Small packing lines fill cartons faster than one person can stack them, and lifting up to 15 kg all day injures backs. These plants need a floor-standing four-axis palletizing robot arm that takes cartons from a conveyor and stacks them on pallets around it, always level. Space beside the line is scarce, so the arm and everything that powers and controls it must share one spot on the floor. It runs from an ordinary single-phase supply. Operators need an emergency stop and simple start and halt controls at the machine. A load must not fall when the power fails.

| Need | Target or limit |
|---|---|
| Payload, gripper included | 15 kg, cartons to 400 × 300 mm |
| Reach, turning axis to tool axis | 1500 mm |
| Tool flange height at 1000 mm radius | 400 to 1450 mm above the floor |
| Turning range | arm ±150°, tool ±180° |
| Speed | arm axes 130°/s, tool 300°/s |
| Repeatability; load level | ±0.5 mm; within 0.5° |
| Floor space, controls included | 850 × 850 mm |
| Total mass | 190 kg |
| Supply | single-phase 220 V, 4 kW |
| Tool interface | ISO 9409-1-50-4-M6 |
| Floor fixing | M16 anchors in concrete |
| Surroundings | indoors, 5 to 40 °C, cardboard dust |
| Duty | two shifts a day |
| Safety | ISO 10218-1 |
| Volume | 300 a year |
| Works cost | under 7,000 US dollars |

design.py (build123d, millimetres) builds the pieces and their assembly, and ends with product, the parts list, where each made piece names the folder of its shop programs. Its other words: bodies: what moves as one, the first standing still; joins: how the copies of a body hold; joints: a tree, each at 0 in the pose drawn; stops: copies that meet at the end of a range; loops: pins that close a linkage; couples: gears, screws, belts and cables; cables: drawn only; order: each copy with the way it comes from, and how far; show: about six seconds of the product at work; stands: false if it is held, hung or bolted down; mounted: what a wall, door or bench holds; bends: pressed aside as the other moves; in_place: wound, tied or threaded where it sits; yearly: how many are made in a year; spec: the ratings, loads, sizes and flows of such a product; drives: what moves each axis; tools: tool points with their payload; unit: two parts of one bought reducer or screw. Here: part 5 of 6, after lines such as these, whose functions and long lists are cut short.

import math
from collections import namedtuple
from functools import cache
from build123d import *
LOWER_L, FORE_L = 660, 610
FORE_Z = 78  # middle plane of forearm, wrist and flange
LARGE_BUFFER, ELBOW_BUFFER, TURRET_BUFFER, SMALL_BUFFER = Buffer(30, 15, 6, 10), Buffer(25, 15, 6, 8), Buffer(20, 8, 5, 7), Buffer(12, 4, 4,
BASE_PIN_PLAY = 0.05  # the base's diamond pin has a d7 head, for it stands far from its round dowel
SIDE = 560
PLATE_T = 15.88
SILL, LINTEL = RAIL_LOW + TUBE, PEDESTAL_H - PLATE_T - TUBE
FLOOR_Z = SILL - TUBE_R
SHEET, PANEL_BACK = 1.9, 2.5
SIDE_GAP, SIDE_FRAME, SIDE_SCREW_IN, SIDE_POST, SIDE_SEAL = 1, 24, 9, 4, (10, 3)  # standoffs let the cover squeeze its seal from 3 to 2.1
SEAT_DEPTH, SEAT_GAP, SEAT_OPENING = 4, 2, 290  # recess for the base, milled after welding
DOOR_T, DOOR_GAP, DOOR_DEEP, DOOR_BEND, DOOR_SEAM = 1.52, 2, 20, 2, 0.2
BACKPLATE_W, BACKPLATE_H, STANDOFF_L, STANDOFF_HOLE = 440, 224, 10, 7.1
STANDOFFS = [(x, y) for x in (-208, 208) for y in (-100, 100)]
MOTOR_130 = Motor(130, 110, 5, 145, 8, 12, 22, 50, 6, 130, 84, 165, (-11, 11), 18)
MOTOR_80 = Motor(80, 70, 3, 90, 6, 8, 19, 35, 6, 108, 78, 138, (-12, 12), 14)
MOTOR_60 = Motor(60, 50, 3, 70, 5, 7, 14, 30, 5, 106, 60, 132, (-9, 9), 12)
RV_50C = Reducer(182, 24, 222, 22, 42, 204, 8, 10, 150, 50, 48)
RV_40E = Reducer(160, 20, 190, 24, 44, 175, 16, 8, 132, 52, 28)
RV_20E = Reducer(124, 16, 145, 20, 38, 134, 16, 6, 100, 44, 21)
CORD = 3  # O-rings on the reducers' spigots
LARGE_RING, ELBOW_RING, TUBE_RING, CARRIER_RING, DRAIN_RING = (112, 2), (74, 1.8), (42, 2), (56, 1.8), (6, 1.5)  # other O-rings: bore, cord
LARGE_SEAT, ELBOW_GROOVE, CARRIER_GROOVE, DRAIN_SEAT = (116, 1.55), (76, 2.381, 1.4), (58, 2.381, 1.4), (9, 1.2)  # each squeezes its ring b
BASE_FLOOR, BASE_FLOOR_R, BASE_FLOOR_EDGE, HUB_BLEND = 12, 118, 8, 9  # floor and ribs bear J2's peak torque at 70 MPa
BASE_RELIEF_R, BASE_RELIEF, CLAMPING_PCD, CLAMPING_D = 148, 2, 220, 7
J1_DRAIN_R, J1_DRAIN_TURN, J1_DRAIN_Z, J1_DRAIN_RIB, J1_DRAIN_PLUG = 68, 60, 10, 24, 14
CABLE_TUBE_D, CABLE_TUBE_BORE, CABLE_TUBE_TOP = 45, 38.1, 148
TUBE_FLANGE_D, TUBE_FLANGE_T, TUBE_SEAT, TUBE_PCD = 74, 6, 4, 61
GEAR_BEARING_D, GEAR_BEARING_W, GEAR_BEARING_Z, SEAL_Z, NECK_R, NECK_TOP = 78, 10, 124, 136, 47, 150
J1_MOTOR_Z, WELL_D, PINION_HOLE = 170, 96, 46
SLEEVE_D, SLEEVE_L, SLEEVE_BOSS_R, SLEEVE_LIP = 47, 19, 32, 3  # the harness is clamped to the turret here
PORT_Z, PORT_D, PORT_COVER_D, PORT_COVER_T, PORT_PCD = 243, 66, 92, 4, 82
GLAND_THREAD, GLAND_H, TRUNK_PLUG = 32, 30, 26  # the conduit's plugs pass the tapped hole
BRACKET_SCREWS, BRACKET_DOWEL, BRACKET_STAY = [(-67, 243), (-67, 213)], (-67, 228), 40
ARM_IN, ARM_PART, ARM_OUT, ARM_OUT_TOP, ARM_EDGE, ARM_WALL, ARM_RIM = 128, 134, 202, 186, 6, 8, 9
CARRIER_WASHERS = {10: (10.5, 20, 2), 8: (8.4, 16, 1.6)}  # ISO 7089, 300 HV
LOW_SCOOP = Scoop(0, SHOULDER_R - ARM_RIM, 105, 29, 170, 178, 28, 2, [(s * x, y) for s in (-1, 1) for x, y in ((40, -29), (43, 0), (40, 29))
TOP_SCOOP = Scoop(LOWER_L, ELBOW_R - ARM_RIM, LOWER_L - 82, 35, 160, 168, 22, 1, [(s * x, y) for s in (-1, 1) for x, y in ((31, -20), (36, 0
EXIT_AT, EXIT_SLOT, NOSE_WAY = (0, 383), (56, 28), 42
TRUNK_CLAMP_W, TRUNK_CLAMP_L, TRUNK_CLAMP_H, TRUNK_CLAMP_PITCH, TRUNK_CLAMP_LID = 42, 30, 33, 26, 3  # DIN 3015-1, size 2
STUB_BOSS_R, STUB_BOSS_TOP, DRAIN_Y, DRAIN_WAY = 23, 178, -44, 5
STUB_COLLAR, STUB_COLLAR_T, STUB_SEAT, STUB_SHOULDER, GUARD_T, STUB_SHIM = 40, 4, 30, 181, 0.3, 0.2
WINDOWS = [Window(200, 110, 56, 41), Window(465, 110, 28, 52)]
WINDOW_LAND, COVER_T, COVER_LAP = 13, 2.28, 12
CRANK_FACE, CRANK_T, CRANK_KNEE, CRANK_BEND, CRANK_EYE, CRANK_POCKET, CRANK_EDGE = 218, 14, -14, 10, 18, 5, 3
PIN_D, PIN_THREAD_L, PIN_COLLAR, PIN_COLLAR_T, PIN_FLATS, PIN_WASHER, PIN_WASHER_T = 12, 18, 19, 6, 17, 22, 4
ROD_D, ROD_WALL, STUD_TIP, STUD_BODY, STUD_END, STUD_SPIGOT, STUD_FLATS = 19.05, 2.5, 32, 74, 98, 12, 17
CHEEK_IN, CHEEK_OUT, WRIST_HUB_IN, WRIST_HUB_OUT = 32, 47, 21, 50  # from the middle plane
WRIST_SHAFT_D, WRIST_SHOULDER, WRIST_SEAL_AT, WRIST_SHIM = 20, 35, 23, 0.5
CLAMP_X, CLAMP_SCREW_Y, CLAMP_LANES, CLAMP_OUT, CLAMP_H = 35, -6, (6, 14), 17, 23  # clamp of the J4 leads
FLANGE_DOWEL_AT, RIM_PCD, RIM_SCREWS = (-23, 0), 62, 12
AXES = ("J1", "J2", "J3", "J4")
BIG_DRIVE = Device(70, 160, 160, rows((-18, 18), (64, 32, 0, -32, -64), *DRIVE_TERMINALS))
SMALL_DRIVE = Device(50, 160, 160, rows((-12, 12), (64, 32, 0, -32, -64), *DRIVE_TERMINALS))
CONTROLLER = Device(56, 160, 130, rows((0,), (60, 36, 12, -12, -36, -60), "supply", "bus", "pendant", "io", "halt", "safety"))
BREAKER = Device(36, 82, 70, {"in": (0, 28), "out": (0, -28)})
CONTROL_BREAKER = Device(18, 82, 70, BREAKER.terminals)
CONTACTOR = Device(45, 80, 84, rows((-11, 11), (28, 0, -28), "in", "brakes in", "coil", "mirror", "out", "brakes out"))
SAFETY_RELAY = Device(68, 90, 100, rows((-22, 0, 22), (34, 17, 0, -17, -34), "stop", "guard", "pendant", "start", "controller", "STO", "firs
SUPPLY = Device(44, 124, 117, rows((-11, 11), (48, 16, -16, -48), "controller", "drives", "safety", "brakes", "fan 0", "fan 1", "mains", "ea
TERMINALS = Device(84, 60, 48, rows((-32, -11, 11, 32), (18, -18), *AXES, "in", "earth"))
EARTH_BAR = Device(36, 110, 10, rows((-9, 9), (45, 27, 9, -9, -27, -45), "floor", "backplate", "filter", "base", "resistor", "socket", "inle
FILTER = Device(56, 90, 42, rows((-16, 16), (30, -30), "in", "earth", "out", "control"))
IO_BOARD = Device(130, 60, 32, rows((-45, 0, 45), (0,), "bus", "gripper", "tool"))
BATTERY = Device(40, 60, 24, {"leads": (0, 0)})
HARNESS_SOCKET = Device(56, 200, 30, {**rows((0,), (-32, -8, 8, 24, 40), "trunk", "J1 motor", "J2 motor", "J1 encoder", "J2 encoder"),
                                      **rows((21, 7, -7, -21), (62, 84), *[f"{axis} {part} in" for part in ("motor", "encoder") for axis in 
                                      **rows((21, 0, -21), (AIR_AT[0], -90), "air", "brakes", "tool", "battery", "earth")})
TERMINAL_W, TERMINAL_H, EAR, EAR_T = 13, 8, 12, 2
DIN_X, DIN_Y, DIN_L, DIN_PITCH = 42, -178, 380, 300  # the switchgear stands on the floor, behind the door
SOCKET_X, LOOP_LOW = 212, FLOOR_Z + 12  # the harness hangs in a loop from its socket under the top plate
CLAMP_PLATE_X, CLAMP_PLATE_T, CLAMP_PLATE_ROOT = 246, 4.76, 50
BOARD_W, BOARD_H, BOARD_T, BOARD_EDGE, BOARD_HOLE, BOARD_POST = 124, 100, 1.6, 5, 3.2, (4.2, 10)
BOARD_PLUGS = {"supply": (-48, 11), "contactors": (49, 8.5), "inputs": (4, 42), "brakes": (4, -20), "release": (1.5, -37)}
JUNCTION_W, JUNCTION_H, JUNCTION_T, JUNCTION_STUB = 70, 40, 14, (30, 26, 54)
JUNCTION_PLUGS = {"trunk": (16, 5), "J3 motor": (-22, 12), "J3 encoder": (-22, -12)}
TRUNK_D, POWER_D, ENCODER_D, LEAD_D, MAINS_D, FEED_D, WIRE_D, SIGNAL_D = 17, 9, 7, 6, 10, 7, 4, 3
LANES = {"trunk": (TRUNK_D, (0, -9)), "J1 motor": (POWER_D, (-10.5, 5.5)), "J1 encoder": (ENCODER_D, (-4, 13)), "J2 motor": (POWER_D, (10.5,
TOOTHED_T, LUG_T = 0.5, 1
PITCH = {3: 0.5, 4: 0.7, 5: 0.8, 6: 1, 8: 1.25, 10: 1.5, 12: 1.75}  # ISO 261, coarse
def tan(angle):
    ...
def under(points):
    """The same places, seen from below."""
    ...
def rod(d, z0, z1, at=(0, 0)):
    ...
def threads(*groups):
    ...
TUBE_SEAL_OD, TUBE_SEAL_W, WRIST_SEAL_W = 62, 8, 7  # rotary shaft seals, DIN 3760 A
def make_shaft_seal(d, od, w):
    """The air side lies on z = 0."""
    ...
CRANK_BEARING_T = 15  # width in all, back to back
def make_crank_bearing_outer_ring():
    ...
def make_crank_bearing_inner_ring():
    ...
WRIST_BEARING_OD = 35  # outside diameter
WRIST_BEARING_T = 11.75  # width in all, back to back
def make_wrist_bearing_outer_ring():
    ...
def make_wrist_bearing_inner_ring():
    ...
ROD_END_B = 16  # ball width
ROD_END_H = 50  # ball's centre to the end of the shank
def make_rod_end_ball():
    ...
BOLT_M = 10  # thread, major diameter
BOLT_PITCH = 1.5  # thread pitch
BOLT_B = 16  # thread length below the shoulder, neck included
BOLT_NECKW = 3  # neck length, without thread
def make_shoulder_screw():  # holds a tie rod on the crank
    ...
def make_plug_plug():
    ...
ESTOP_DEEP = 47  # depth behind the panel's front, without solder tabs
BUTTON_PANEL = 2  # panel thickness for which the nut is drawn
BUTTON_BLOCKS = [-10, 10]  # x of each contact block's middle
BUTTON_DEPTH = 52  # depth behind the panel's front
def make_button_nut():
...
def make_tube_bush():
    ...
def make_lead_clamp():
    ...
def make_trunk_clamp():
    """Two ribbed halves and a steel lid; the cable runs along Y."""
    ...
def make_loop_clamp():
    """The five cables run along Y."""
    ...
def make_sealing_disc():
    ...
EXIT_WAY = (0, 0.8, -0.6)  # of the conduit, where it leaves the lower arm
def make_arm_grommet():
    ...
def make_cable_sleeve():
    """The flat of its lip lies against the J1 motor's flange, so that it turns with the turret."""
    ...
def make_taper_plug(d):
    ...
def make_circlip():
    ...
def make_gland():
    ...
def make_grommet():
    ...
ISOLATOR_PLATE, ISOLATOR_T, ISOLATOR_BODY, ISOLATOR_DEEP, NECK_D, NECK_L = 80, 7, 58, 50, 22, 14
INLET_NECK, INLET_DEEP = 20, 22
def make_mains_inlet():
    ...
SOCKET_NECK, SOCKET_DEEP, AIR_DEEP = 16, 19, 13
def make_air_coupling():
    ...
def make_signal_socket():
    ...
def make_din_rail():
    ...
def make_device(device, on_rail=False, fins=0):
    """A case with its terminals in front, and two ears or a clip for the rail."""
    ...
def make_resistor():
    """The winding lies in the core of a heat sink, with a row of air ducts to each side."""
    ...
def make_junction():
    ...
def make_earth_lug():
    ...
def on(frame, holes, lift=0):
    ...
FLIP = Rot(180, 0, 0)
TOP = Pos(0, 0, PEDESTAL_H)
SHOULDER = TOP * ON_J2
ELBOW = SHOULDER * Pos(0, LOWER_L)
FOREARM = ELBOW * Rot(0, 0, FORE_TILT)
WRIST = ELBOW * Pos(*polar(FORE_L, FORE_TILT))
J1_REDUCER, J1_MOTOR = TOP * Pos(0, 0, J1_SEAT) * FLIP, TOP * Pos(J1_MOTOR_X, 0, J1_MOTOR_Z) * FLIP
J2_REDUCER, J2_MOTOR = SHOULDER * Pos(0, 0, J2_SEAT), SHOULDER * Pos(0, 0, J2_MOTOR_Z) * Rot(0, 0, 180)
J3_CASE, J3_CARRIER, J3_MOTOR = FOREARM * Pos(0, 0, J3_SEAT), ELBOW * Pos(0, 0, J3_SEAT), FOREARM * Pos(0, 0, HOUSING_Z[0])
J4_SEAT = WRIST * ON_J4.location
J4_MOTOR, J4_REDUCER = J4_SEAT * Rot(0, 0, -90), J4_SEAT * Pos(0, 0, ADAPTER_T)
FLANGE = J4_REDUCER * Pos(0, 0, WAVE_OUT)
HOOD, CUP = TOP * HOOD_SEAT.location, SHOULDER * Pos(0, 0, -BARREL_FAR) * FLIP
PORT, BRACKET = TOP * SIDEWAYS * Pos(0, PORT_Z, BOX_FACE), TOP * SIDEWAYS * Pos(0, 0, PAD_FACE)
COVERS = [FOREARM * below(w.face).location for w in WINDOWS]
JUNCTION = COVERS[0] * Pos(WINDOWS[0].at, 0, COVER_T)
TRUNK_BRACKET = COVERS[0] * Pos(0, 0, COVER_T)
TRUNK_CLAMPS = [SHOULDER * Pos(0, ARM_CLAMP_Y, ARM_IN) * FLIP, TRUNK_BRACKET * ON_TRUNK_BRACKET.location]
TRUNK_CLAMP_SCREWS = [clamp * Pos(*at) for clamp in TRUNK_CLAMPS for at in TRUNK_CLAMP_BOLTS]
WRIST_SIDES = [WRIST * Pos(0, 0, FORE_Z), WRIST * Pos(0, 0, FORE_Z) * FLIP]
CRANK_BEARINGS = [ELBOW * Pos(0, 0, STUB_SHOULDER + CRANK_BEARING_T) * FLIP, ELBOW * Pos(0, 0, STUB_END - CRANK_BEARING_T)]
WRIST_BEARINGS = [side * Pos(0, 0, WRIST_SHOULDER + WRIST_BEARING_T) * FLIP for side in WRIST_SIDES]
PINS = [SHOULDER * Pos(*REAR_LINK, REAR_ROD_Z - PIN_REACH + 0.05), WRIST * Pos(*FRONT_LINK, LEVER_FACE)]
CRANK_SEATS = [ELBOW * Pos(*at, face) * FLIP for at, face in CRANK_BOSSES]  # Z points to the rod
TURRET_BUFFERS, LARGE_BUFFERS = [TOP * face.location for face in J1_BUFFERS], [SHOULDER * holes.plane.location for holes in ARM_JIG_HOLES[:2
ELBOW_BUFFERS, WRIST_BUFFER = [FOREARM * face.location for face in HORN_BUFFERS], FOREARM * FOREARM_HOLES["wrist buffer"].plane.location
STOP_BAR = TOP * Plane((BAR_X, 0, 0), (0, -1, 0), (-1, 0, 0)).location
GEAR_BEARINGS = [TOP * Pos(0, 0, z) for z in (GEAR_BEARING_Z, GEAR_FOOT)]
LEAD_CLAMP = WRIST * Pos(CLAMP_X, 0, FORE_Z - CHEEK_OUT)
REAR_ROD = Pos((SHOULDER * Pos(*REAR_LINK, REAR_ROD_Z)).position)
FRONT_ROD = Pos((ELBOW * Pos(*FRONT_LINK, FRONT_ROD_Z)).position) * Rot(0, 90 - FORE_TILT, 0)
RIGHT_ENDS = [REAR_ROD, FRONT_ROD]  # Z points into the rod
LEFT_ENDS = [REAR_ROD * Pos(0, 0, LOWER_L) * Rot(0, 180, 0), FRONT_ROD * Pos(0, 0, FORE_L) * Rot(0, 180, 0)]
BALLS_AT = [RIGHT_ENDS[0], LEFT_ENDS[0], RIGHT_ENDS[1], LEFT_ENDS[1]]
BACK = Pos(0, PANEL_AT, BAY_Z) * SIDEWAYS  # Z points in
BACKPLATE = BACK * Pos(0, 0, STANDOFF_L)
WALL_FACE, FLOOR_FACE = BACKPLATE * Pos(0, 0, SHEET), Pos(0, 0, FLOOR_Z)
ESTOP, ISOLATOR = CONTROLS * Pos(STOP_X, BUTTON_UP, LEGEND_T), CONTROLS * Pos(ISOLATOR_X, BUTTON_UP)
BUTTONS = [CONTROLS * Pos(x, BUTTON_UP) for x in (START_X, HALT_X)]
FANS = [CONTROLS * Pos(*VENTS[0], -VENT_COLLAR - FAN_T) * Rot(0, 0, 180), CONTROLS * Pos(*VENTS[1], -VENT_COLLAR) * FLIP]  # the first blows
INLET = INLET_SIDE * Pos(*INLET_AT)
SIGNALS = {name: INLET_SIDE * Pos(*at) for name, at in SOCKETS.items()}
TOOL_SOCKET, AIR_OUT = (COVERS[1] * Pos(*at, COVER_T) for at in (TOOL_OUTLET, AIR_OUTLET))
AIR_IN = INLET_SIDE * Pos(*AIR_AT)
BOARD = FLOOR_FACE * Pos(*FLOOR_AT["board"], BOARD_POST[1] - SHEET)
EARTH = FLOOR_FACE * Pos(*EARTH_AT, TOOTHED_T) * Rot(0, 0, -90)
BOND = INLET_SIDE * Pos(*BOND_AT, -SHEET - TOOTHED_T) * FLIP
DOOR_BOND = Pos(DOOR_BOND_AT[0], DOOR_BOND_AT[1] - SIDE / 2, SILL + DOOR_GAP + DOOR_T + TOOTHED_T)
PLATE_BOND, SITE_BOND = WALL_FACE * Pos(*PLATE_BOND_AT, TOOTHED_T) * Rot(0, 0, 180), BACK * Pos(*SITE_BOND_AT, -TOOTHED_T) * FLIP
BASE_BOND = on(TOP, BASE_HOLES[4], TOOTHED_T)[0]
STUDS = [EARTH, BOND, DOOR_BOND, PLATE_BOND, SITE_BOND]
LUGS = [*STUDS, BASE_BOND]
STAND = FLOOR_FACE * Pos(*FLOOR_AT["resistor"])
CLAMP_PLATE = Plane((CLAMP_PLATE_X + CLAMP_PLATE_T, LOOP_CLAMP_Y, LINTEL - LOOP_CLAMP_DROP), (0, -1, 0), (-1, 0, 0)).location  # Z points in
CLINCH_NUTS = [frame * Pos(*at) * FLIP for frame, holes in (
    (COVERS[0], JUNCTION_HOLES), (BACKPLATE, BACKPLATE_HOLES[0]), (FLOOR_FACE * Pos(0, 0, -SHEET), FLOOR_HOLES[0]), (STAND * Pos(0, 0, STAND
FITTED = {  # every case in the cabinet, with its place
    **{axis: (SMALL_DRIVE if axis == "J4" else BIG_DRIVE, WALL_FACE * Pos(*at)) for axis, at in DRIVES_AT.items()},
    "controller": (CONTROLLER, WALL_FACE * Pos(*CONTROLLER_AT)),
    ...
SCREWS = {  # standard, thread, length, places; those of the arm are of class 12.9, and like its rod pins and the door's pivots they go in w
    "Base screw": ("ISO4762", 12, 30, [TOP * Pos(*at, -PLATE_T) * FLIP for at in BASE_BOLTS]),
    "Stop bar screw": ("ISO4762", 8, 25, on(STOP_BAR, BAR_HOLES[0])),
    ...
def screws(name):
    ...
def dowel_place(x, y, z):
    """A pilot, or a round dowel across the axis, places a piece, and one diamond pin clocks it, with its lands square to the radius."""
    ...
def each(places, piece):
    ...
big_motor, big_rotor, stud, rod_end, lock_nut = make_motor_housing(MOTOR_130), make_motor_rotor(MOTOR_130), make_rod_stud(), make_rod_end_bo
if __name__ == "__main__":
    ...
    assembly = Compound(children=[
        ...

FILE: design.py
        *each([button * Pos(0, 0, BUTTON_PANEL - SHEET) for button in BUTTONS], make_button_nut()),  # Button nut
        *each(BUTTONS, make_button_blocks()),  # Button contacts
        INLET * make_mains_inlet(),  # Mains inlet-1
        INLET * Pos(0, 0, -SHEET - 3) * make_nut(INLET_NECK, 24, 3),  # Inlet nut-1
        *each([*SIGNALS.values(), TOOL_SOCKET], make_signal_socket()),  # Signal socket
        *each([AIR_IN, AIR_OUT], make_air_coupling()),  # Air coupling
        *each([*[at * Pos(0, 0, -SHEET - 3) for at in (*SIGNALS.values(), AIR_IN)], *[at * Pos(0, 0, -COVER_T - 3) for at in (TOOL_SOCKET, AIR_OUT)]], make_nut(SOCKET_NECK, 19, 3)),  # Socket nut
        *each([BACK * Pos(*at) for at in STANDOFFS], make_washer(5, STANDOFF_HOLE, STANDOFF_L)),  # Standoff
        BACKPLATE * make_backplate(),  # Backplate-1
        FLOOR_FACE * Pos(DIN_X, DIN_Y) * make_din_rail(),  # DIN rail-1
        *each([FITTED[axis][1] for axis in ("J1", "J2", "J3")], make_device(BIG_DRIVE, fins=16)),  # Large servo drive
        FITTED["J4"][1] * make_device(SMALL_DRIVE, fins=10),  # Small servo drive-1
        FITTED["controller"][1] * make_device(CONTROLLER),  # Controller-1
        FITTED["breaker"][1] * make_device(BREAKER, True),  # Circuit breaker-1
        FITTED["control"][1] * make_device(CONTROL_BREAKER, True),  # Control breaker-1
        *each([FITTED["first"][1], FITTED["second"][1]], make_device(CONTACTOR, True)),  # Contactor
        FITTED["terminals"][1] * make_device(TERMINALS, True),  # Distribution block-1
        FITTED["safety"][1] * make_device(SAFETY_RELAY, True),  # Safety relay-1
        FITTED["supply"][1] * make_device(SUPPLY, True),  # Power supply-1
        FITTED["filter"][1] * make_device(FILTER),  # Mains filter-1
        STAND * make_resistor_stand(),  # Resistor stand-1
        FITTED["resistor"][1] * make_resistor(),  # Braking resistor-1
        FITTED["socket"][1] * make_device(HARNESS_SOCKET),  # Harness socket-1
        CLAMP_PLATE * Pos(0, 0, CLAMP_PLATE_T) * make_loop_clamp(),  # Loop clamp-1
        FITTED["battery"][1] * make_device(BATTERY),  # Encoder battery box-1
        FITTED["io"][1] * make_device(IO_BOARD),  # IO module-1
        FITTED["earth"][1] * make_device(EARTH_BAR),  # Earth bar-1
        *each(LUGS, make_earth_lug()),  # Earth lug
        *each([lug_at * Pos(0, 0, -TOOTHED_T) for lug_at in LUGS], make_washer(4.3, 8, TOOTHED_T)),  # Toothed washer
        *each([lug_at * Pos(0, 0, -sheet - TOOTHED_T) for lug_at, sheet in zip(STUDS, (SHEET, SHEET, DOOR_T, SHEET, SHEET))], rod(4, 0, 10)),  # Earth stud
        *each([lug_at * Pos(0, 0, LUG_T) for lug_at in STUDS], make_nut(4, 7, 3.2)),  # Earth nut
        *each([BOARD * Pos(*at, -BOARD_POST[1]) for at in BOARD_SCREWS], make_washer(3, *BOARD_POST)),  # Board standoff
        BOARD * make_relay_board(),  # Brake relay board-1
        TOP * make_base(),  # Base-1
        TOP * Pos(*BASE_DOWELS[0], -SEAT_DEPTH - 10) * make_dowel(10, 24),  # Base dowel-1
        TOP * dowel_place(*BASE_DOWELS[1], -SEAT_DEPTH) * make_diamond_pin(10, 14, 10, BASE_PIN_PLAY),  # Base diamond pin-1
        *each([TOP * Pos(*at, BASE_RELIEF - SEAT_DEPTH + BASE_FLOOR) for at in under(CLAMPING_HOLES.points)], make_push_plug(CLAMPING_D)),  # Base plug
        on(TOP, J1_DRAIN_HOLES[2], -1)[0] * make_taper_plug(J1_DRAIN_PLUG),  # Drain plug-1
        STOP_BAR * make_stop_bar(),  # Stop bar-1
        TOP * Pos(0, 0, TUBE_SEAT) * make_cable_tube(),  # Cable tube-1
        *each([TOP * Pos(0, 0, CABLE_TUBE_TOP), TOP * Pos(0, 0, TUBE_SEAT - TUBE_FLANGE_T) * FLIP], make_tube_bush()),  # Tube bush
        TOP * Pos(0, 0, J1_MOTOR_Z) * make_cable_sleeve(),  # Cable sleeve-1
        J1_REDUCER * make_reducer_carrier(RV_50C),  # J1 reducer carrier-1
        J1_REDUCER * make_reducer_case(RV_50C, 22.5),  # J1 reducer case-1
        J1_REDUCER * Pos(0, 0, -RV_50C.spigot_l / 2) * make_o_ring(ring_bore(RV_50C), CORD),  # J1 O-ring-1
        TOP * Pos(0, 0, TUBE_SEAT + sum(TUBE_GROOVE) / 2) * make_o_ring(*TUBE_RING),  # Tube O-ring-1
        TOP * Pos(0, 0, J1_OUT_Z - CARRIER_GROOVE[2] / 2) * make_o_ring(*CARRIER_RING),  # Carrier O-ring-1
        TOP * make_centre_gear(),  # J1 centre gear-1
        *each(GEAR_BEARINGS, make_gear_bearing_inner()),  # Gear bearing inner ring
        *each(GEAR_BEARINGS, make_gear_bearing_outer()),  # Gear bearing outer ring
        GEAR_BEARINGS[0] * Pos(0, 0, GEAR_BEARING_W) * make_wave_spring(),  # Wave spring-1
        TOP * Pos(0, 0, SEAL_Z + TUBE_SEAL_W) * FLIP * make_shaft_seal(CABLE_TUBE_D, TUBE_SEAL_OD, TUBE_SEAL_W),  # Tube seal-1
        TOP * make_turret(),  # Turret-1
        on(TOP, TURRET_HOLES["grease plug"])[0] * make_plug_plug(),  # Grease plug-1
        *each(on(TOP, TURRET_HOLES["J2 plug"]) + on(SHOULDER, ARM_HOLES["J2 drain"]) + on(SHOULDER, ARM_HOLES["J3 drain"]) + on(FOREARM, FOREARM_HOLES["plug"], -0.5), make_taper_plug(10)),  # Taper plug
        *each(LARGE_BUFFERS, make_buffer(LARGE_BUFFER)),  # Large buffer
        *each(TURRET_BUFFERS, make_buffer(TURRET_BUFFER)),  # Turret buffer
        *each(ELBOW_BUFFERS, make_buffer(ELBOW_BUFFER)),  # Elbow buffer
        WRIST_BUFFER * make_buffer(SMALL_BUFFER),  # Small buffer-1
        *each([J1_MOTOR, J2_MOTOR], big_motor),  # Large motor
        *each([J1_MOTOR, J2_MOTOR], big_rotor),  # Large motor rotor
        *each([at * Pos(0, 0, LARGE_SEAT[1] / 2) for at in (J1_MOTOR, J2_MOTOR)], make_o_ring(*LARGE_RING)),  # Large motor O-ring
        J1_MOTOR * make_input_gear(J1_PINION),  # J1 pinion-1
        J2_MOTOR * make_input_gear(J2_INPUT),  # J2 input gear-1
        J2_REDUCER * make_reducer_case(RV_40E, 11.25),  # J2 reducer case-1
        J2_REDUCER * make_reducer_carrier(RV_40E),  # J2 reducer carrier-1
        J2_REDUCER * Pos(0, 0, -RV_40E.spigot_l / 2) * make_o_ring(ring_bore(RV_40E), CORD),  # J2 O-ring-1
        HOOD * make_hood(),  # Hood-1
        CUP * make_motor_cup(),  # Motor cup-1
        PORT * make_cable_cover(),  # Cable cover-1
        PORT * Pos(0, 0, PORT_COVER_T) * make_gland(),  # Conduit gland-1
        BRACKET * make_rod_bracket(),  # Rod bracket-1
        BRACKET * Pos(*BRACKET_DOWEL, -12) * make_dowel(8, 20),  # Bracket dowel-1
        SHOULDER * make_lower_arm(),  # Lower arm-1
        SHOULDER * dowel_place(*LOW_SCOOP.dowels[0], J2_OUT_Z) * make_diamond_pin(LOW_SCOOP.dowel, 12, 12),  # J2 dowel-1
        ELBOW * dowel_place(*TOP_SCOOP.dowels[0], J3_OUT_Z) * make_diamond_pin(TOP_SCOOP.dowel, 10, 10),  # J3 dowel-1
        *each([*[frame * Pos(0, DRAIN_Y, z + DRAIN_SEAT[1] / 2) for frame, z in ((SHOULDER, J2_OUT_Z), (ELBOW, J3_OUT_Z))], TOP * Pos(*J1_DRAIN, J1_OUT_Z - DRAIN_SEAT[1] / 2)], make_o_ring(*DRAIN_RING)),  # Drain O-ring
        *each(on(SHOULDER, ARM_HOLES["J2"]), make_washer(*CARRIER_WASHERS[10])),  # J2 carrier washer
        *each(on(SHOULDER, ARM_HOLES["J3"]), make_washer(*CARRIER_WASHERS[8])),  # J3 carrier washer
        SHOULDER * Pos(*EXIT_AT, ARM_IN) * make_arm_grommet(),  # Arm grommet-1
        ELBOW * Pos(0, 0, GUARD_Z) * make_sealing_disc(),  # Sealing disc-1
        ELBOW * Pos(0, 0, STUB_TIP) * make_washer(9, 15, STUB_SHIM),  # Crank shim-1
        ELBOW * Pos(0, 0, STUB_TIP) * make_stub_shaft(),  # Stub shaft-1
        ELBOW * Pos(0, 0, STUB_END) * make_end_washer(),  # End washer-1
        J3_CARRIER * make_reducer_carrier(RV_20E),  # J3 reducer carrier-1
        J3_CASE * make_reducer_case(RV_20E, 11.25),  # J3 reducer case-1
        J3_CASE * Pos(0, 0, -RV_20E.spigot_l / 2) * make_o_ring(ring_bore(RV_20E), CORD),  # J3 O-ring-1
        J3_MOTOR * Pos(0, 0, ELBOW_GROOVE[2] / 2) * make_o_ring(*ELBOW_RING),  # Elbow motor O-ring-1
        FOREARM * make_forearm(),  # Forearm-1
        J3_MOTOR * make_motor_housing(MOTOR_80),  # Elbow motor-1
        J3_MOTOR * make_motor_rotor(MOTOR_80),  # Elbow motor rotor-1
        J3_MOTOR * make_input_gear(J3_INPUT),  # J3 input gear-1
        COVERS[0] * make_elbow_cover(),  # Elbow cover-1
        COVERS[1] * make_wrist_cover(),  # Wrist cover-1
        *each(CLINCH_NUTS, make_clinch_nut()),  # Clinch nut
        JUNCTION * make_junction(),  # Harness junction-1
        TRUNK_BRACKET * make_trunk_bracket(),  # Trunk bracket-1
        *each(TRUNK_CLAMPS, make_trunk_clamp()),  # Trunk clamp
        *each([at * Pos(0, 0, -COVER_T) * FLIP for at in TRUNK_CLAMP_SCREWS[2:]], make_nut(6, 10, 5.2)),  # Trunk clamp nut
        *each([COVERS[1] * Pos(*at) for at in GROMMETS], make_grommet()),  # Grommet
        ELBOW * make_bell_crank(),  # Bell crank-1
        *each(CRANK_BEARINGS, make_crank_bearing_outer_ring()),  # Crank bearing cup
        *each(CRANK_BEARINGS, make_crank_bearing_inner_ring()),  # Crank bearing cone
        ELBOW * Pos(0, 0, STUB_SHOULDER + CRANK_BEARING_T) * make_circlip(),  # Circlip-1
        ELBOW * Pos(0, 0, CRANK_FACE) * make_crank_cap(),  # Crank cap-1
        *each(PINS, make_rod_pin()),  # Rod pin
        *each([pin * Pos(0, 0, PIN_COLLAR_T + ROD_END_B) for pin in PINS], make_pin_washer()),  # Pin washer
        *each(CRANK_SEATS, make_washer(PIN_D + 0.1, PIN_FLATS, PIN_COLLAR_T)),  # Rod spacer
        *each([at * Pos(0, 0, -BOLT_SUNK) for at in CRANK_SEATS], make_shoulder_screw()),  # Shoulder screw
        *each([at * Rot(0, 180, 0) for at in BALLS_AT], make_rod_end_ball()),  # Rod end ball
        *each([at * Rot(0, 180, 0) for at in RIGHT_ENDS], rod_end),  # Right-hand rod end
        *each([at * Rot(0, 180, 0) for at in LEFT_ENDS], rod_end),  # Left-hand rod end
        *each([at * Pos(0, 0, ROD_END_H) for at in RIGHT_ENDS], lock_nut),  # Right-hand lock nut
        *each([at * Pos(0, 0, ROD_END_H) for at in LEFT_ENDS], lock_nut),  # Left-hand lock nut
        *each(RIGHT_ENDS, stud),  # Right-hand stud
        *each(LEFT_ENDS, stud),  # Left-hand stud
        REAR_ROD * Pos(0, 0, STUD_END) * make_rear_tube(),  # Rear rod tube-1
        FRONT_ROD * Pos(0, 0, STUD_END) * make_front_tube(),  # Front rod tube-1
        WRIST_SIDES[0] * make_wrist_shaft(),  # Wrist shaft-1
        WRIST * make_wrist_housing(),  # Wrist housing-1

        *each(WRIST_BEARINGS, make_wrist_bearing_outer_ring()),  # Wrist bearing cup
        *each(WRIST_BEARINGS, make_wrist_bearing_inner_ring()),  # Wrist bearing cone
        *each([side * Pos(0, 0, WRIST_SEAL_AT) for side in WRIST_SIDES], make_shaft_seal(WRIST_SHAFT_D, WRIST_BEARING_OD, WRIST_SEAL_W)),  # Wrist seal
        *each([side * Pos(0, 0, WRIST_SHOULDER + WRIST_BEARING_T) for side in WRIST_SIDES], make_washer(25, WRIST_BEARING_OD - 0.15, WRIST_SHIM)),  # Wrist shim
        *each([side * Pos(0, 0, WRIST_HUB_OUT) for side in WRIST_SIDES], make_wrist_cap()),  # Wrist cap
        J4_SEAT * make_motor_adapter(),  # Motor adapter-1
        J4_SEAT * Pos(*ADAPTER_DOWELS[0], -7) * make_dowel(4, 12),  # Adapter dowel-1
        J4_SEAT * dowel_place(*ADAPTER_DOWELS[1], 0) * FLIP * make_diamond_pin(4, 7, 5),  # Adapter diamond pin-1
        J4_MOTOR * make_motor_housing(MOTOR_60),  # Wrist motor-1
        J4_MOTOR * make_motor_rotor(MOTOR_60),  # Wrist motor rotor-1
        J4_MOTOR * make_wave_generator(),  # Wave generator-1
        J4_REDUCER * make_wave_housing(),  # J4 reducer housing-1
        J4_REDUCER * make_wave_output(),  # J4 reducer output-1
        FLANGE * make_tool_flange(),  # Tool flange-1
        FLANGE * dowel_place(*FLANGE_DOWEL_AT, 0) * make_diamond_pin(4, 6, 4),  # Flange dowel-1
        LEAD_CLAMP * make_lead_clamp(),  # Lead clamp-1
        *screws("Base screw"),  # Base screw
        *screws("Stop bar screw"),  # Stop bar screw
        *screws("J1 carrier screw"),  # J1 carrier screw
        *screws("Cable tube screw"),  # Cable tube screw
        *screws("J1 case screw"),  # J1 case screw
        *screws("J1 motor screw"),  # J1 motor screw
        *screws("J2 motor screw"),  # J2 motor screw
        *screws("Pinion screw"),  # Pinion screw
        *screws("J2 gear screw"),  # J2 gear screw
        *screws("J2 case screw"),  # J2 case screw
        *screws("J2 carrier screw"),  # J2 carrier screw
        *screws("Hood screw"),  # Hood screw
        *screws("Motor cup screw"),  # Motor cup screw
        *screws("Cable cover screw"),  # Cable cover screw
        *screws("Bracket screw"),  # Bracket screw
        *screws("Stay screw"),  # Stay screw
        *screws("J3 carrier screw"),  # J3 carrier screw
        *screws("J3 case screw"),  # J3 case screw
        *screws("J3 motor screw"),  # J3 motor screw
        *screws("J3 gear screw"),  # J3 gear screw
        *screws("Forearm cover screw"),  # Forearm cover screw
        *screws("Trunk bracket screw"),  # Trunk bracket screw
        *screws("Trunk clamp screw"),  # Trunk clamp screw
        *screws("Junction screw"),  # Junction screw
        *screws("Stub screw"),  # Stub screw
        *screws("Crank cap screw"),  # Crank cap screw
        *screws("Pin screw"),  # Pin screw
        *screws("Wrist cap screw"),  # Wrist cap screw
        *screws("J4 reducer screw"),  # J4 reducer screw
        *screws("J4 motor screw"),  # J4 motor screw
        *screws("Generator screw"),  # Generator screw
        *screws("Flange screw"),  # Flange screw
        *screws("Rim screw"),  # Rim screw
        *screws("Lead clamp screw"),  # Lead clamp screw
        *screws("Backplate screw"),  # Backplate screw
        *screws("Drive screw"),  # Drive screw
        *screws("Rail screw"),  # Rail screw
        *screws("Floor screw"),  # Floor screw
        *screws("Stand screw"),  # Stand screw
        *screws("Resistor screw"),  # Resistor screw
        *screws("Loop clamp screw"),  # Loop clamp screw
        *screws("Socket screw"),  # Socket screw
        *screws("Earth screw"),  # Earth screw
        *screws("Board screw"),  # Board screw
        *screws("Fan screw"),  # Fan screw
        *screws("Door pivot screw"),  # Door pivot screw
        *screws("Side cover screw"),  # Side cover screw
        *screws("Tongue screw"),  # Tongue screw
    ])


# ---------------------------------------------------------------- harness
def spot(frame, x, y, z):
    return (frame * Pos(x, y, z)).position


def way(frame, x, y, z):
    return spot(frame, x, y, z) - frame.position


def laid(d, *corners, finish="black rubber"):
    """A cable through corners (body, point), each rounded to a little over three diameters."""
    through = [[corners[0][0], corners[0][1], (corners[1][1] - corners[0][1]).normalized()]]
    for (_, a), (body, b), (_, c) in zip(corners, corners[1:], corners[2:]):
        before, after = (b - a).normalized(), (c - b).normalized()
        reach = max(3.25 * d * tan(before.get_angle(after) / 2), d)
        through += [[body, b - before * reach, before], [body, b + after * reach, after]]
    through.append([corners[-1][0], corners[-1][1], (corners[-1][1] - corners[-2][1]).normalized()])
    return {"d": d, "finish": finish, "through": through}


WIRING_Y, WIRING_Z, LOOM_X = 62, FLOOR_Z + 170, -70  # the wires run in front of the drives and over the switchgear, and cross beside the hanging loop


def terminal(name, which):
    """A terminal in the cabinet, and a clear place in front of it."""
    device, frame = FITTED[name]
    at = spot(frame, *device.terminals[which], device.depth + TERMINAL_H)
    if name == "resistor":  # its leads rise and leave to the side, clear of the hot fins
        return [at, at + (0, 0, 26), at + (0, 70, 26)]
    return [at, at - (0, 0, 34) if name == "socket" else Vector(at.X, WIRING_Y, at.Z) if name in (*AXES, "controller") else Vector(at.X, at.Y, WIRING_Z)]


def behind(frame, x, y, z, clear=60):
    return [spot(frame, x, y, z), spot(frame, x, y, z - clear)]


def board_plug(name, along=0):
    at = spot(BOARD, *BOARD_PLUGS[name], BOARD_T + 8) + (along, 0, 0)
    return [at, Vector(at.X, at.Y, WIRING_Z)]


def into_lug(frame, clear):
    return [spot(frame, 18, 0, 3), spot(frame, 40, 0, 3), spot(frame, 40, 0, clear)]


def fan_lead(k, side):
    """One of a fan's two leads, from the supply to the channel in its frame."""
    x, z = side * FAN_WIRE / 2, FAN_WIRE / 2
    turn = spot(FANS[k], x, -FAN_S / 2 - 12, z)
    return [p + (side * FAN_WIRE, 0, 0) for p in terminal("supply", f"fan {k}")], [spot(FANS[k], x, 4 - FAN_S / 2, z), turn, turn + ((45, 125)[k], 0, 0)]


def wire(d, start, end, *between, finish="grey plastic"):
    if not between and start[-1].Y * end[-1].Y < 0:
        between = [Vector(LOOM_X, math.copysign(WIRING_Y, p.Y), p.Z) for p in (start[-1], end[-1]) if p.X > LOOM_X + 45]
    return laid(d, *[("frame", p) for p in (*start, *between, *end[::-1])], finish=finish)


def earth_wire(name, start):
    return wire(WIRE_D, start, terminal("earth", name), finish="green plastic")


def hung(name, *rest):
    """A cable of the harness: down from its socket, round the loop, up the tube to the sleeve, and on in the turret."""
    (d, lane), plug = LANES[name], terminal("socket", name)[0]
    r, cable = (plug.X - lane[0]) / 2, laid(LANES[name][0], *[("turret", p) for p in (spot(TOP, *LANES[name][1], J1_MOTOR_Z - SLEEVE_L), *rest)])
    loop = [(plug, (0, 0, -1)), ((plug.X, plug.Y, LOOP_LOW + r), (0, 0, -1)), ((plug.X - r, plug.Y, LOOP_LOW), (-1, 0, 0)), ((lane[0], plug.Y, LOOP_LOW + r), (0, 0, 1)), (spot(TOP, *lane, -PLATE_T), (0, 0, 1))]
    return {**cable, "through": [["frame", Vector(p), heading] for p, heading in loop] + cable["through"]}


def over_sleeve(name, *rest):
    return hung(name, spot(TOP, *LANES[name][1], J1_MOTOR_Z + 22), *rest)


def into(frame, motor, k, clear):
    return [spot(frame, *(motor_plug(motor, k) + (0, 0, clear))), spot(frame, *motor_plug(motor, k))]


def shoulder_lead(k):
    turn, end = into(J2_MOTOR, MOTOR_130, k, 52)
    return [Vector(14, turn.Y, turn.Z), turn, end]


def elbow_lead(k, name):
    start = spot(JUNCTION, *JUNCTION_PLUGS[name], JUNCTION_T + TERMINAL_H)
    return laid(LEAD_D, *[("forearm", p) for p in (start, start + way(JUNCTION, 0, 0, 21), *into(J3_MOTOR, MOTOR_80, k, 21))])


def along_forearm(outlet, y, z):
    return [spot(FOREARM, WINDOWS[0].at + JUNCTION_STUB[0] / 2, y, z), spot(FOREARM, outlet[0], 0, z)]


def wrist_lead(k):
    """Passes the pivot on its axis, where it only bends, and is clamped before its plug."""
    (rise, end), out, lane = into(J4_MOTOR, MOTOR_60, k, 15), FORE_Z - CHEEK_OUT - CLAMP_OUT, CLAMP_LANES[k]
    on_forearm = [*along_forearm(GROMMETS[k], 8 - 16 * k, FORE_Z + 10), spot(FOREARM, *GROMMETS[k], out), spot(FOREARM, FORE_L - 40, 8 * k - 4, out)]
    on_wrist = [spot(WRIST, CLAMP_X - 22, lane, out), spot(WRIST, (WRIST.inverse() * Pos(rise)).position.X, lane, out), rise, end]
    return laid(LEAD_D, *[("forearm", p) for p in on_forearm], *[("wrist", p) for p in on_wrist])


def tool_line(d, outlet, frame, deep, y, finish):
    return laid(d, *[("forearm", p) for p in (*along_forearm(outlet, y, FORE_Z + 5), spot(frame, 0, 0, -deep))], finish=finish)


TRUNK = hung("trunk", spot(TOP, *LANES["trunk"][1], PORT_Z), spot(PORT, 0, 0, PORT_COVER_T + GLAND_H))
TRUNK["through"] += [[body, spot(frame, *at), way(frame, *heading).normalized()] for body, frame, at, heading in (
    ("turret", PORT, (34, 12, 98), (0.75, 0.4, 0.5)),
    ("lower arm", SHOULDER, (-58, -35, 238), (0.35, 0.93, -0.1)),
    ("lower arm", SHOULDER, (-22, 70, 212), (0.28, 0.87, -0.4)),
    ("lower arm", SHOULDER, (-6, 122, 177), (0.1, 0.75, -0.65)),
    ("lower arm", SHOULDER, (-4, 200, 160), (0, 1, 0)),
    ("lower arm", SHOULDER, (EXIT_AT[0], EXIT_AT[1] - 62, 160), (0, 1, 0)),
    ("lower arm", SHOULDER, (*EXIT_AT, ARM_IN + ARM_WALL / 2), EXIT_WAY),
    *[("lower arm", TRUNK_CLAMPS[0], (0, s * TRUNK_CLAMP_L / 2, TRUNK_CLAMP_H / 2), (0, -1, 0)) for s in (1, -1)],
    ("lower arm", SHOULDER, (-6, 521, 52), (-0.1, 0, -1)),
    ("lower arm", SHOULDER, (-9, 515, -14), (0, 0, -1)),
    ("forearm", ELBOW, (10, -100, -116), (0.42, 0.68, -0.6)),
    ("forearm", ELBOW, (82, -43, -153), (0.88, 0.45, -0.05)),
    ("forearm", FOREARM, (180, -8, -125), (0.75, 0.15, 0.65)),
    ("forearm", TRUNK_CLAMPS[1], (0, TRUNK_CLAMP_L / 2, TRUNK_CLAMP_H / 2), (0, -1, 0)))]
TRUNK["through"].append(["forearm", spot(JUNCTION, *JUNCTION_PLUGS["trunk"], JUNCTION_T + TERMINAL_H), way(JUNCTION, 0, 0, -1)])
DOOR_EARTH = laid(WIRE_D, *[("door", p) for p in (*into_lug(DOOR_BOND, 190), spot(DOOR_BOND, 62, 0, 215))], *[("frame", p) for p in (spot(DOOR_BOND, 50, 90, 215), *terminal("earth", "door")[::-1])], finish="green plastic")
AIR_PORT = terminal("socket", "air")[0]

# Mains, 220 V 50 Hz, 20 A: inlet, isolator, C20 breaker, filter, two contactors in series, distribution block, the four drives. After the filter a C4 breaker feeds the 24 V supply.
# Earth: one conductor from the inlet to the earth bar; from there one each to floor, side cover, door, backplate, base, filter, supply, resistor, harness socket (the motors,
#   and through them the links) and distribution block (the drives). The stud outside the back panel takes the site's second conductor, for the drives' leakage current.
# 24 V, 10 A, on as long as the isolator is: controller with I/O module and tool (2 A), the drives' control supply (2 A), safety relay with contactor coils (0.6 A), two fans (0.5 A),
#   brake relay board (2.5 A, fused at 4 A). 3.6 V from the battery box, through the harness socket, keeps the encoders' counts.
# DC link, 311 to 390 V: the four drives share it. The J2 drive's chopper and the 20 ohm resistor take 7.6 kW at most; J1 returns 3.2 kW at most, and all axes 190 W in the mean,
#   which warm its heat sink by 50 K and the exhaust air by 8 K.
# J1, J2 motors: 1.5 kW, 8 A rated, 24 A peak, on large drives, each from the harness socket by a 9 mm cable (4 x 1.5 mm2 and a brake pair) and a 7 mm encoder cable.
# J3 (750 W, 4 A, 12 A peak, large drive) and J4 (400 W, 2.6 A, 8 A peak, small drive): harness socket, 17 mm hybrid cable, junction, a 6 mm motor and encoder lead each.
#   The hybrid cable also brings eight cores from the I/O module and an air hose from the side cover to the outlets in the wrist cover.
# Brakes, 24 V, 0.8 + 0.8 + 0.5 + 0.3 A: from the board's fuse through the third poles of both contactors, back to the board, and through a relay for each drive's brake output to the harness socket.
#   With the drives off, a hand unit on a 5 m lead, with a key switch and a button for each axis, plugs into the release socket and opens one brake for as long as its button is held,
#   from outside the arm's reach. An idle drive shorts its motor, so the link sinks at under 20 degrees a second. Like the pendant, that unit is an accessory
# Safety relay, two channels each: panel stop, guard door, and the pendant's stop, enabling switch and mode key (in teach mode the enabling switch stands for the guard); also the resistor's cut-out.
#   It tells the controller to brake, and 0.5 s later drops the drives' STO and both contactors, so that the brakes close whatever their relays do.
#   If both mirror contacts are shut, a button outside the fence resets it through two more cores of the guard socket. Green resets it in teach mode only, with the enabling switch held.
#   Red goes to the controller alone: a halt on the path, with the drives on.
# The five cables of the harness are torsion cables, rated for 360 degrees of twist a metre, and take 195. They hang free for 0.85 m, from the clamp under their plugs
#   through the bushed tube to the sleeve that clamps them to the turret. At the elbow the hybrid cable flexes between a clamp on the lower arm and one before its plug on the forearm.
CABLES = [
    TRUNK,
    over_sleeve("J1 motor", *into(J1_MOTOR, MOTOR_130, 1, 25)), over_sleeve("J1 encoder", *into(J1_MOTOR, MOTOR_130, 0, 25)),
    over_sleeve("J2 motor", *shoulder_lead(1)), over_sleeve("J2 encoder", *shoulder_lead(0)),
    elbow_lead(0, "J3 motor"), elbow_lead(1, "J3 encoder"), wrist_lead(0), wrist_lead(1),
    tool_line(WIRE_D, TOOL_OUTLET, TOOL_SOCKET, SOCKET_DEEP, 7, "black rubber"), tool_line(LEAD_D, AIR_OUTLET, AIR_OUT, AIR_DEEP, -7, "blue plastic"),
    laid(LEAD_D, *[("frame", p) for p in (spot(AIR_IN, 0, 0, -AIR_DEEP), Vector(AIR_PORT.X, AIR_PORT.Y, AIR_IN.position.Z), AIR_PORT)], finish="blue plastic"),
    *[wire(LANES.get(f"{axis} {part}", [LEAD_D])[0], terminal(axis, part), terminal("socket", f"{axis} {part} in"), finish="black rubber") for axis in AXES for part in ("motor", "encoder")],
    # mains
    wire(MAINS_D, behind(INLET, 0, 0, -INLET_DEEP), behind(ISOLATOR, 0, 19, -ISOLATOR_DEEP, 34), Vector(60, -WIRING_Y, LINTEL - 26), Vector(-193, -30, LINTEL - 26), finish="black rubber"),
    wire(FEED_D, behind(ISOLATOR, 0, -19, -ISOLATOR_DEEP, 25), terminal("breaker", "in"), Vector(-202, 50, LINTEL - 50), Vector(-135, -20, LINTEL - 50)),
    *[wire(FEED_D, terminal(*a), terminal(b, "in")) for a, b in ((("breaker", "out"), "filter"), (("filter", "out"), "first"), (("first", "out"), "second"), (("second", "out"), "terminals"), (("filter", "control"), "control"))],
    *[wire(LEAD_D, terminal("terminals", axis), terminal(axis, "mains")) for axis in AXES],
    wire(WIRE_D, terminal("control", "out"), terminal("supply", "mains")),
    *[wire(LEAD_D, terminal(a, "link"), terminal(b, "link"), finish="orange plastic") for a, b in zip(AXES, AXES[1:])],
    wire(LEAD_D, terminal("J2", "resistor"), terminal("resistor", "leads"), finish="orange plastic"),
    # earth
    earth_wire("inlet", behind(INLET, 0, -7, -INLET_DEEP, 30) + [spot(INLET, 0, 104, -100)]), DOOR_EARTH,
    *[earth_wire(name, into_lug(lug_at, clear)) for name, lug_at, clear in (("floor", EARTH, 170), ("side", BOND, 60), ("backplate", PLATE_BOND, 203), ("base", BASE_BOND, 100))],
    *[earth_wire(name, terminal(name, "earth")) for name in ("filter", "supply", "resistor", "socket", "terminals")],
    # 24 V
    *[wire(WIRE_D, terminal("supply", name), end, finish="red plastic") for name, end in (
        ("controller", terminal("controller", "supply")), ("drives", terminal("J1", "control")), ("safety", terminal("safety", "supply")), ("brakes", board_plug("supply")))],
    *[wire(WIRE_D, terminal(a, "control"), terminal(b, "control"), finish="red plastic") for a, b in zip(AXES, AXES[1:])],
    *[wire(FAN_WIRE, *fan_lead(k, side), finish=finish) for k in range(len(FANS)) for side, finish in ((-1, "red plastic"), (1, "black plastic"))],
    wire(SIGNAL_D, terminal("battery", "leads"), terminal("socket", "battery"), finish="red plastic"),
    # safety
    *[wire(WIRE_D, start, terminal("safety", name), finish="yellow plastic") for name, start in (
        ("stop", behind(ESTOP, 5, 14, -ESTOP_DEEP)), ("start", behind(BUTTONS[0], BUTTON_BLOCKS[0], 14, -BUTTON_DEPTH)), ("cut-out", terminal("resistor", "cut-out")),
        *[(name, behind(SIGNALS[at], 0, 0, -SOCKET_DEEP, 40)) for name, at in (("guard", "guard"), ("reset", "guard"), ("pendant", "pendant"))], ("controller", terminal("controller", "safety")), ("STO", terminal("J1", "STO")),
        *[(f"{name} {part}", terminal(name, part)) for name in ("first", "second") for part in ("coil", "mirror")])],
    *[wire(WIRE_D, terminal(a, "STO"), terminal(b, "STO"), finish="yellow plastic") for a, b in zip(AXES, AXES[1:])],
    # brakes
    *[wire(WIRE_D, *ends, finish="blue plastic") for ends in (
        (board_plug("contactors", -2), terminal("first", "brakes in")), (terminal("first", "brakes out"), terminal("second", "brakes in")), (terminal("second", "brakes out"), board_plug("contactors", 2)))],
    *[wire(SIGNAL_D, terminal(axis, "brake"), board_plug("inputs", 7 * k - 10), finish="blue plastic") for k, axis in enumerate(AXES)],
    wire(LEAD_D, board_plug("brakes"), terminal("socket", "brakes")),
    wire(LEAD_D, behind(SIGNALS["release"], 0, 0, -SOCKET_DEEP, 40), board_plug("release"), finish="blue plastic"),
    # signals
    wire(WIRE_D, behind(BUTTONS[1], BUTTON_BLOCKS[1], 14, -BUTTON_DEPTH), terminal("controller", "halt"), Vector(-150, 20, LINTEL - 40)),
    wire(WIRE_D, terminal("controller", "bus"), terminal("J1", "bus in")),
    *[wire(WIRE_D, terminal(a, "bus out"), terminal(b, "bus in")) for a, b in zip(AXES, AXES[1:])],
    wire(WIRE_D, terminal("controller", "io"), terminal("io", "bus")), wire(WIRE_D, terminal("io", "tool"), terminal("socket", "tool")),
    *[wire(WIRE_D, behind(SIGNALS[name], 0, 0, -SOCKET_DEEP, 40), terminal(device, name)) for name, device in (("pendant", "controller"), ("gripper", "io"))]]


# ---------------------------------------------------------------- product
ORANGE, DARK, BLACK = "#ff7400 paint", "#3a3d42 paint", "#2b2b2b plastic"
STEEL, ALLOY, ALUMINIUM, CAST_ALUMINIUM = "mild steel S235", "alloy steel 42CrMo4", "aluminium 6061-T6", "aluminium A356"


def made(material, finish, *names, **more):
    return {name: {"folder": name.lower().replace(" ", "_").replace("-", "_"), "material": material, "finish": finish, **more} for name in names}


def bought(name, material, finish, grams, **more):
    return {"bought": name, "material": material, "finish": finish, "grams": grams, **more}


def thread(male, d, pitch, z0, z1, **more):
    return [{"male": male, "d": d, "pitch": pitch, "from": [0, 0, z0], "to": [0, 0, z1], **more}]


def copies(name, numbers=None):
    return [f"{name}-{k}" for k in numbers or range(1, len(SCREWS[name][3]) + 1)]


def one(*names):
    return [f"{name}-1" for name in names]


def heading(frame, sign=1):
    return [round(v, 6) for v in way(frame, 0, 0, sign)]


def put(names, way_in, travel=60, **more):
    return {"put": names, "from": way_in, "travel": travel, **more}


def reach_in(names, way_in, clear=80, aside=None):
    """Brought in through the door's frame, then to its place."""
    return {"put": names, "path": [[clear * v for v in way_in], *[aside] * bool(aside), [0, -SIDE, 0]]}


def swing_in(name, pin, angle):
    """A tie rod is slid onto its pin while it stands aside, and is then swung under the crank."""
    return {"put": [name], "turn": {"at": pin.position, "axis": FAR, "angle": angle}, "from": NEAR, "travel": 30}


def drive_in(name, numbers=None):
    """The screws of one name, in a step for each way that they point."""
    _, _, length, places = SCREWS[name]
    ways = {}
    for k in numbers or range(1, len(places) + 1):
        ways.setdefault(tuple(heading(places[k - 1])), []).append(f"{name}-{k}")
    return [put(names, list(way_in), length + 3) for way_in, names in ways.items()]


def hinge(name, on_body, moves, frame, axis=(0, 1, 0), **more):
    return {"name": name, "type": "hinge", "on": on_body, "moves": moves, "at": frame.position, "axis": axis, **more}


UP, DOWN, NEAR, FAR, FORWARD, REAR = [0, 0, 1], [0, 0, -1], [0, -1, 0], [0, 1, 0], [1, 0, 0], [-1, 0, 0]
OUTWARD = [NEAR, FORWARD, FAR, REAR]
J1_UNIT = "hollow cycloidal reducer 50C with centre gear and pinion, 121 to 1, 490 N m"
J2_UNIT, J3_UNIT = "cycloidal reducer 40E, 121 to 1, 412 N m", "cycloidal reducer 20E, 121 to 1, 167 N m"
J4_UNIT = "strain wave reducer, unit 20 with crossed roller bearing, 50 to 1, 25 N m"
LARGE_MOTOR = "servo motor 130, 220 V 1.5 kW, 4.8 N m at 3000 rpm, 24 V brake, 23-bit absolute encoder, shaft seal"
ELBOW_MOTOR = "servo motor 80, 220 V 750 W, 2.4 N m at 3000 rpm, 24 V brake, 23-bit absolute encoder, shaft seal"
WRIST_MOTOR = "servo motor 60, 220 V 400 W, 1.3 N m at 3000 rpm, 24 V brake, 23-bit absolute encoder, shaft seal"
STOP_UNIT, BUTTON_UNIT = "emergency stop button 22 mm, 40 mm head, twist release, 2 NC", "industrial push button 22 mm, momentary, flush, 1 NO + 1 NC"
ISOLATOR_UNIT, LATCH_UNIT, FAN_UNIT = "rotary isolator switch 32 A, 2-pole, plate 80 x 80, keyed 22 mm neck", "cabinet swing-handle latch with lock and detent", "axial fan 120 x 120 x 25, closed corners, 24 V, 135 m3/h"
ROD_END_UNIT = "female rod end M12, bore 12, 19 kN"
FOUR = (1, 2, 3, 4)
BOTH = (1, 2)
RAILS = copies("Drilled rail", BOTH) + copies("Rail", range(1, 7))
BASE_PLUGS = copies("Base plug", range(1, len(CLAMPING_HOLES.points) + 1))
SIX, SWITCHGEAR = range(1, 7), [*one("Circuit breaker", "Control breaker", "Distribution block", "Safety relay", "Power supply"), *copies("Contactor", BOTH)]
CLINCHED = {"Elbow cover": copies("Clinch nut", BOTH), "Backplate": [*copies("Clinch nut", range(3, 13)), "Earth stud-4"], "Back panel": copies("Standoff", FOUR), "Side frame": copies("Side standoff", range(1, len(SIDE_SCREWS) + 1)),
            "Floor": [*copies("Clinch nut", range(13, 25)), *copies("Board standoff", FOUR), "Earth stud-1"], "Side cover": ["Earth stud-2"], "Door": ["Earth stud-3"], "Resistor stand": copies("Clinch nut", (25, 26))}


def clinch(sheet, side):
    return [{"put": one(sheet)}, put(CLINCHED[sheet], side, 15)]


def earth(k, side):
    return [put([f"{name}-{k}"], side, 10) for name in ("Toothed washer", "Earth lug", "Earth nut")]


def tie_rod(k, tube, along):
    """Studs welded into the tube, then nuts and rod ends run on from both ends."""
    back = [-v for v in along]
    return {"group": tube, "steps": [
        {"put": one(tube)}, put([f"Right-hand stud-{k}"], back, 20), put([f"Left-hand stud-{k}"], along, 20), put([f"Right-hand lock nut-{k}"], back, 30), put([f"Left-hand lock nut-{k}"], along, 30),
        put([f"Right-hand rod end-{k}", f"Rod end ball-{2 * k - 1}"], back, 25), put([f"Left-hand rod end-{k}", f"Rod end ball-{2 * k}"], along, 25)]}


def geared_motor(group, parts, gear, screw, frame, k=1):
    return {"group": group, "steps": [{"put": parts}, put(one(gear), heading(frame), 50), *drive_in(screw, [k])]}


def reducer(axis):
    return {"group": f"{axis} reducer", "steps": [{"put": one(f"{axis} reducer case", f"{axis} reducer carrier")}, {"put": one(f"{axis} O-ring"), "in_place": "opened"}]}


product = {
    "name": "Four-axis palletizing robot, 15 kg, 1500 mm, on a controller pedestal",
    "yearly": 300,
    "pieces": {
        **made(STEEL, DARK, "Foot plate", "Leg", "Gusset", "Rail", "Door catch", "Clamp plate"),
        **made(STEEL, DARK, "Drilled rail", "Top plate"),
        **made("steel DC01", DARK, "Floor", "Control panel", "Back panel", "Side cover", "Side frame", "Door frame"),
        **made("steel DC01", "#dfe0e4 paint", "Door"),
        **made("galvanised steel DX51D", "zinc steel", "Backplate", "Resistor stand", "Trunk bracket"),
        **made("FR4", "green", "Brake relay board"),
        **made("cast iron", ORANGE, "Base"),
        **made(STEEL, "#ff8f2a paint", "Stop bar"),
        **made(STEEL, "blackened steel", "Cable tube"),
        **made("ductile iron", ORANGE, "Turret"),
        **made("ABS", BLACK, "Hood", "Motor cup"),
        **made(ALUMINIUM, ORANGE, "Cable cover", "Crank cap", "Wrist cap", "Motor adapter"),
        **made(STEEL, ORANGE, "Rod bracket", threads=threads(BRACKET_HOLES[2])),
        **made(CAST_ALUMINIUM, ORANGE, "Lower arm", "Forearm", "Bell crank"),  # the foundry delivers the aluminium castings heat-treated to T6
        **made(CAST_ALUMINIUM, ORANGE, "Wrist housing", threads=threads(WRIST_HOLES["pin"])),
        **made("aluminium 5052-H32", ORANGE, "Elbow cover", "Wrist cover"),
        **made(ALLOY, "bright steel", "Stub shaft", "Wrist shaft"),
        **made(ALLOY, "blackened steel", "Rod pin", threads=thread(True, PIN_D, PITCH[PIN_D], -3, -PIN_THREAD_L)),
        **made("steel C45", "blackened steel", "End washer", "Tool flange"),
        **made("steel C45", ORANGE, "Pin washer"),
        **made("structural steel S355", ORANGE, "Right-hand stud", threads=thread(True, PIN_D, PITCH[PIN_D], STUD_TIP, STUD_BODY - 3)),
        **made("structural steel S355", ORANGE, "Left-hand stud", threads=thread(True, PIN_D, PITCH[PIN_D], STUD_TIP, STUD_BODY - 3, hand="left")),
        **made(STEEL, ORANGE, "Rear rod tube", "Front rod tube"),
        **{name: {"bought": f"{standard} M{d}x{length}", "finish": ORANGE if name in ("Wrist cap screw", "J4 reducer screw", "Rim screw") else "blackened steel"} for name, (standard, d, length, _) in SCREWS.items()},
        "Base dowel": {"bought": "ISO2338 10x24"}, "Bracket dowel": {"bought": "ISO2338 8x20"}, "Adapter dowel": {"bought": "ISO2338 4x12"},
        "Base diamond pin": bought("diamond locating pin 10 x 24, hardened, shank s6, head d7", "steel", "bright steel", 13),
        "J2 dowel": bought("diamond locating pin 10 x 24, hardened, shank s6, head f7", "steel", "bright steel", 12),
        "J3 dowel": bought("diamond locating pin 8 x 20, hardened, shank s6, head f7", "steel", "bright steel", 6),
        "Adapter diamond pin": bought("diamond locating pin 4 x 12, hardened, shank s6, head f7", "steel", "bright steel", 1),
        "Flange dowel": bought("diamond locating pin 4 x 10, hardened, shank s6, head f7", "steel", "bright steel", 1),
        "J2 carrier washer": {"bought": "ISO7089 M10", "finish": "blackened steel"}, "J3 carrier washer": {"bought": "ISO7089 M8", "finish": "blackened steel"},
        "Standoff": {"bought": f"STANDOFF M5x{STANDOFF_L}"}, "Clinch nut": {"bought": "CLINCH M4"}, "Earth stud": {"bought": "STUD M4x10"}, "Earth nut": {"bought": "ISO4032 M4"},
        "Board standoff": {"bought": f"STANDOFF M3x{BOARD_POST[1]}"}, "Side standoff": {"bought": f"STANDOFF M4x{SIDE_POST}"},
        "Door seal": bought("self-adhesive closed-cell foam strip 12 x 16, EPDM", "foam", "black rubber", 32),
        "Hinge seal": bought("self-adhesive closed-cell foam strip 10 x 3, EPDM", "foam", "black rubber", 1.2),
        "Side seal": bought("self-adhesive closed-cell foam strip 10 x 3, EPDM", "foam", "black rubber", 6),
        "Panel plug": bought("rubber push-in plug for a 3.5 mm hole, NBR", "rubber NBR", "black rubber", 0.1),

        **{f"{size} buffer": bought(f"polyurethane stop buffer {b.d} x {b.height}, 90 Shore A, stud M{b.thread} x {b.stud}", "polyurethane rubber", "black rubber", grams, threads=thread(True, b.thread, PITCH[b.thread], 0, -b.stud))
           for size, b, grams in (("Large", LARGE_BUFFER, 26), ("Elbow", ELBOW_BUFFER, 18), ("Turret", TURRET_BUFFER, 7), ("Small", SMALL_BUFFER, 2))},
        "Shoulder screw": bought("shoulder screw 12 x 30, M10, ISO 7379, 12.9", "alloy steel", "blackened steel", 49.1, threads=thread(True, BOLT_M, BOLT_PITCH, -BOLT_NECKW, -BOLT_B)),
        "Rod spacer": bought("hardened steel spacer 12.1 x 17 x 6", "steel", "blackened steel", 5),
        "Tube bush": bought("flanged protecting bush for a 38 mm bore, slit, PA6", "PA6", BLACK, 3),
        "Lead clamp": bought("split clamp for two 6 mm cables, PA6", "PA6", BLACK, 5),
        "Trunk clamp": bought("split cable clamp DIN 3015-1, size 2, for 17 mm, PA6, with steel cover plate", "PA6", BLACK, 55), "Trunk clamp nut": {"bought": "ISO4032 M6"},
        "Loop clamp": bought("split strain relief block for five cables of 7 to 17 mm, PA6", "PA6", BLACK, 100),
        "Rivet nut": bought("blind rivet nut M5, countersunk head, sheet 1.5-3.5, steel", "zinc steel", "zinc steel", 1.6, threads=thread(False, 5, PITCH[5], -6.5, -12)),
        "Base plug": bought("rubber push-in plug for a 7 mm hole, NBR", "rubber NBR", "black rubber", 0.4),
        "Crank shim": bought("shim ring 9 x 15 x 0.2, steel, DIN 988", "steel", "bright steel", 0.2),
        "Wrist shim": bought("shim ring 25 x 35 x 0.5, steel, DIN 988", "steel", "bright steel", 1.8),
        "Sealing disc": bought("sheet steel sealing disc for a 32005", "steel", "zinc steel", 4),
        "Wrist seal": bought("rotary shaft seal 20 x 35 x 7, type A, nbr", "rubber", "black rubber", 10),
        "Arm grommet": bought("split oval grommet, slot 56 x 28, for 17 mm cable, EPDM", "rubber EPDM", "black rubber", 17),
        **{f"{name} O-ring": {"bought": f"ORING {bore}x{cord}"} for name, (bore, cord) in (("Large motor", LARGE_RING), ("Elbow motor", ELBOW_RING), ("Tube", TUBE_RING), ("Carrier", CARRIER_RING), ("Drain", DRAIN_RING))},
        "Toothed washer": bought("toothed lock washer DIN6798 A4.3", "spring steel", "zinc steel", 0.1),
        "Cable sleeve": bought("split cable clamp sleeve 47 mm, five ways, EPDM", "rubber EPDM", "black rubber", 20),
        "Right-hand lock nut": {"bought": "ISO4035 M12", "finish": ORANGE},
        "Left-hand lock nut": bought("thin hexagon nut M12, left-hand", "steel", ORANGE, 8, threads=thread(False, PIN_D, PITCH[PIN_D], 0, 6, hand="left")),
        **{f"{axis} O-ring": bought(f"O-ring {ring_bore(rv)} x {CORD}, NBR", "rubber NBR", "black rubber", 4) for axis, rv in zip(AXES, (RV_50C, RV_40E, RV_20E))},
        "J1 reducer case": bought(J1_UNIT, "alloy steel", "blackened steel", 5700),
        "J1 reducer carrier": bought(J1_UNIT, "alloy steel", "bright steel", 8300, threads=threads(CARRIER_HOLES[RV_50C])),
        "J1 centre gear": bought(J1_UNIT, "case-hardened steel", "ground steel", 2000),
        "J1 pinion": bought(J1_UNIT, "case-hardened steel", "ground steel", 360),
        "J2 reducer case": bought(J2_UNIT, "alloy steel", "blackened steel", 3800),
        "J2 reducer carrier": bought(J2_UNIT, "alloy steel", "bright steel", 5500, threads=threads(CARRIER_HOLES[RV_40E])),
        "J2 input gear": bought(J2_UNIT, "case-hardened steel", "ground steel", 330),
        "J3 reducer case": bought(J3_UNIT, "alloy steel", "blackened steel", 1900),
        "J3 reducer carrier": bought(J3_UNIT, "alloy steel", "bright steel", 2800, threads=threads(CARRIER_HOLES[RV_20E])),
        "J3 input gear": bought(J3_UNIT, "case-hardened steel", "ground steel", 150),
        "J4 reducer housing": bought(J4_UNIT, "alloy steel", ORANGE, 390),
        "J4 reducer output": bought(J4_UNIT, "bearing steel", ORANGE, 430, threads=threads(WAVE_OUT_HOLES, WAVE_RIM_HOLES)),
        "Wave generator": bought(J4_UNIT, "alloy steel", "bright steel", 150),
        "Large motor": bought(LARGE_MOTOR, "aluminium, steel and copper", "black paint", 5400),
        "Large motor rotor": bought(LARGE_MOTOR, "steel and magnets", "bright steel", 2000, threads=threads(shaft_end(MOTOR_130))),
        "Elbow motor": bought(ELBOW_MOTOR, "aluminium, steel and copper", "#2b2b2b paint", 2100),
        "Elbow motor rotor": bought(ELBOW_MOTOR, "steel and magnets", "bright steel", 750, threads=threads(shaft_end(MOTOR_80))),
        "Wrist motor": bought(WRIST_MOTOR, "aluminium, steel and copper", "#2b2b2b paint", 1150),
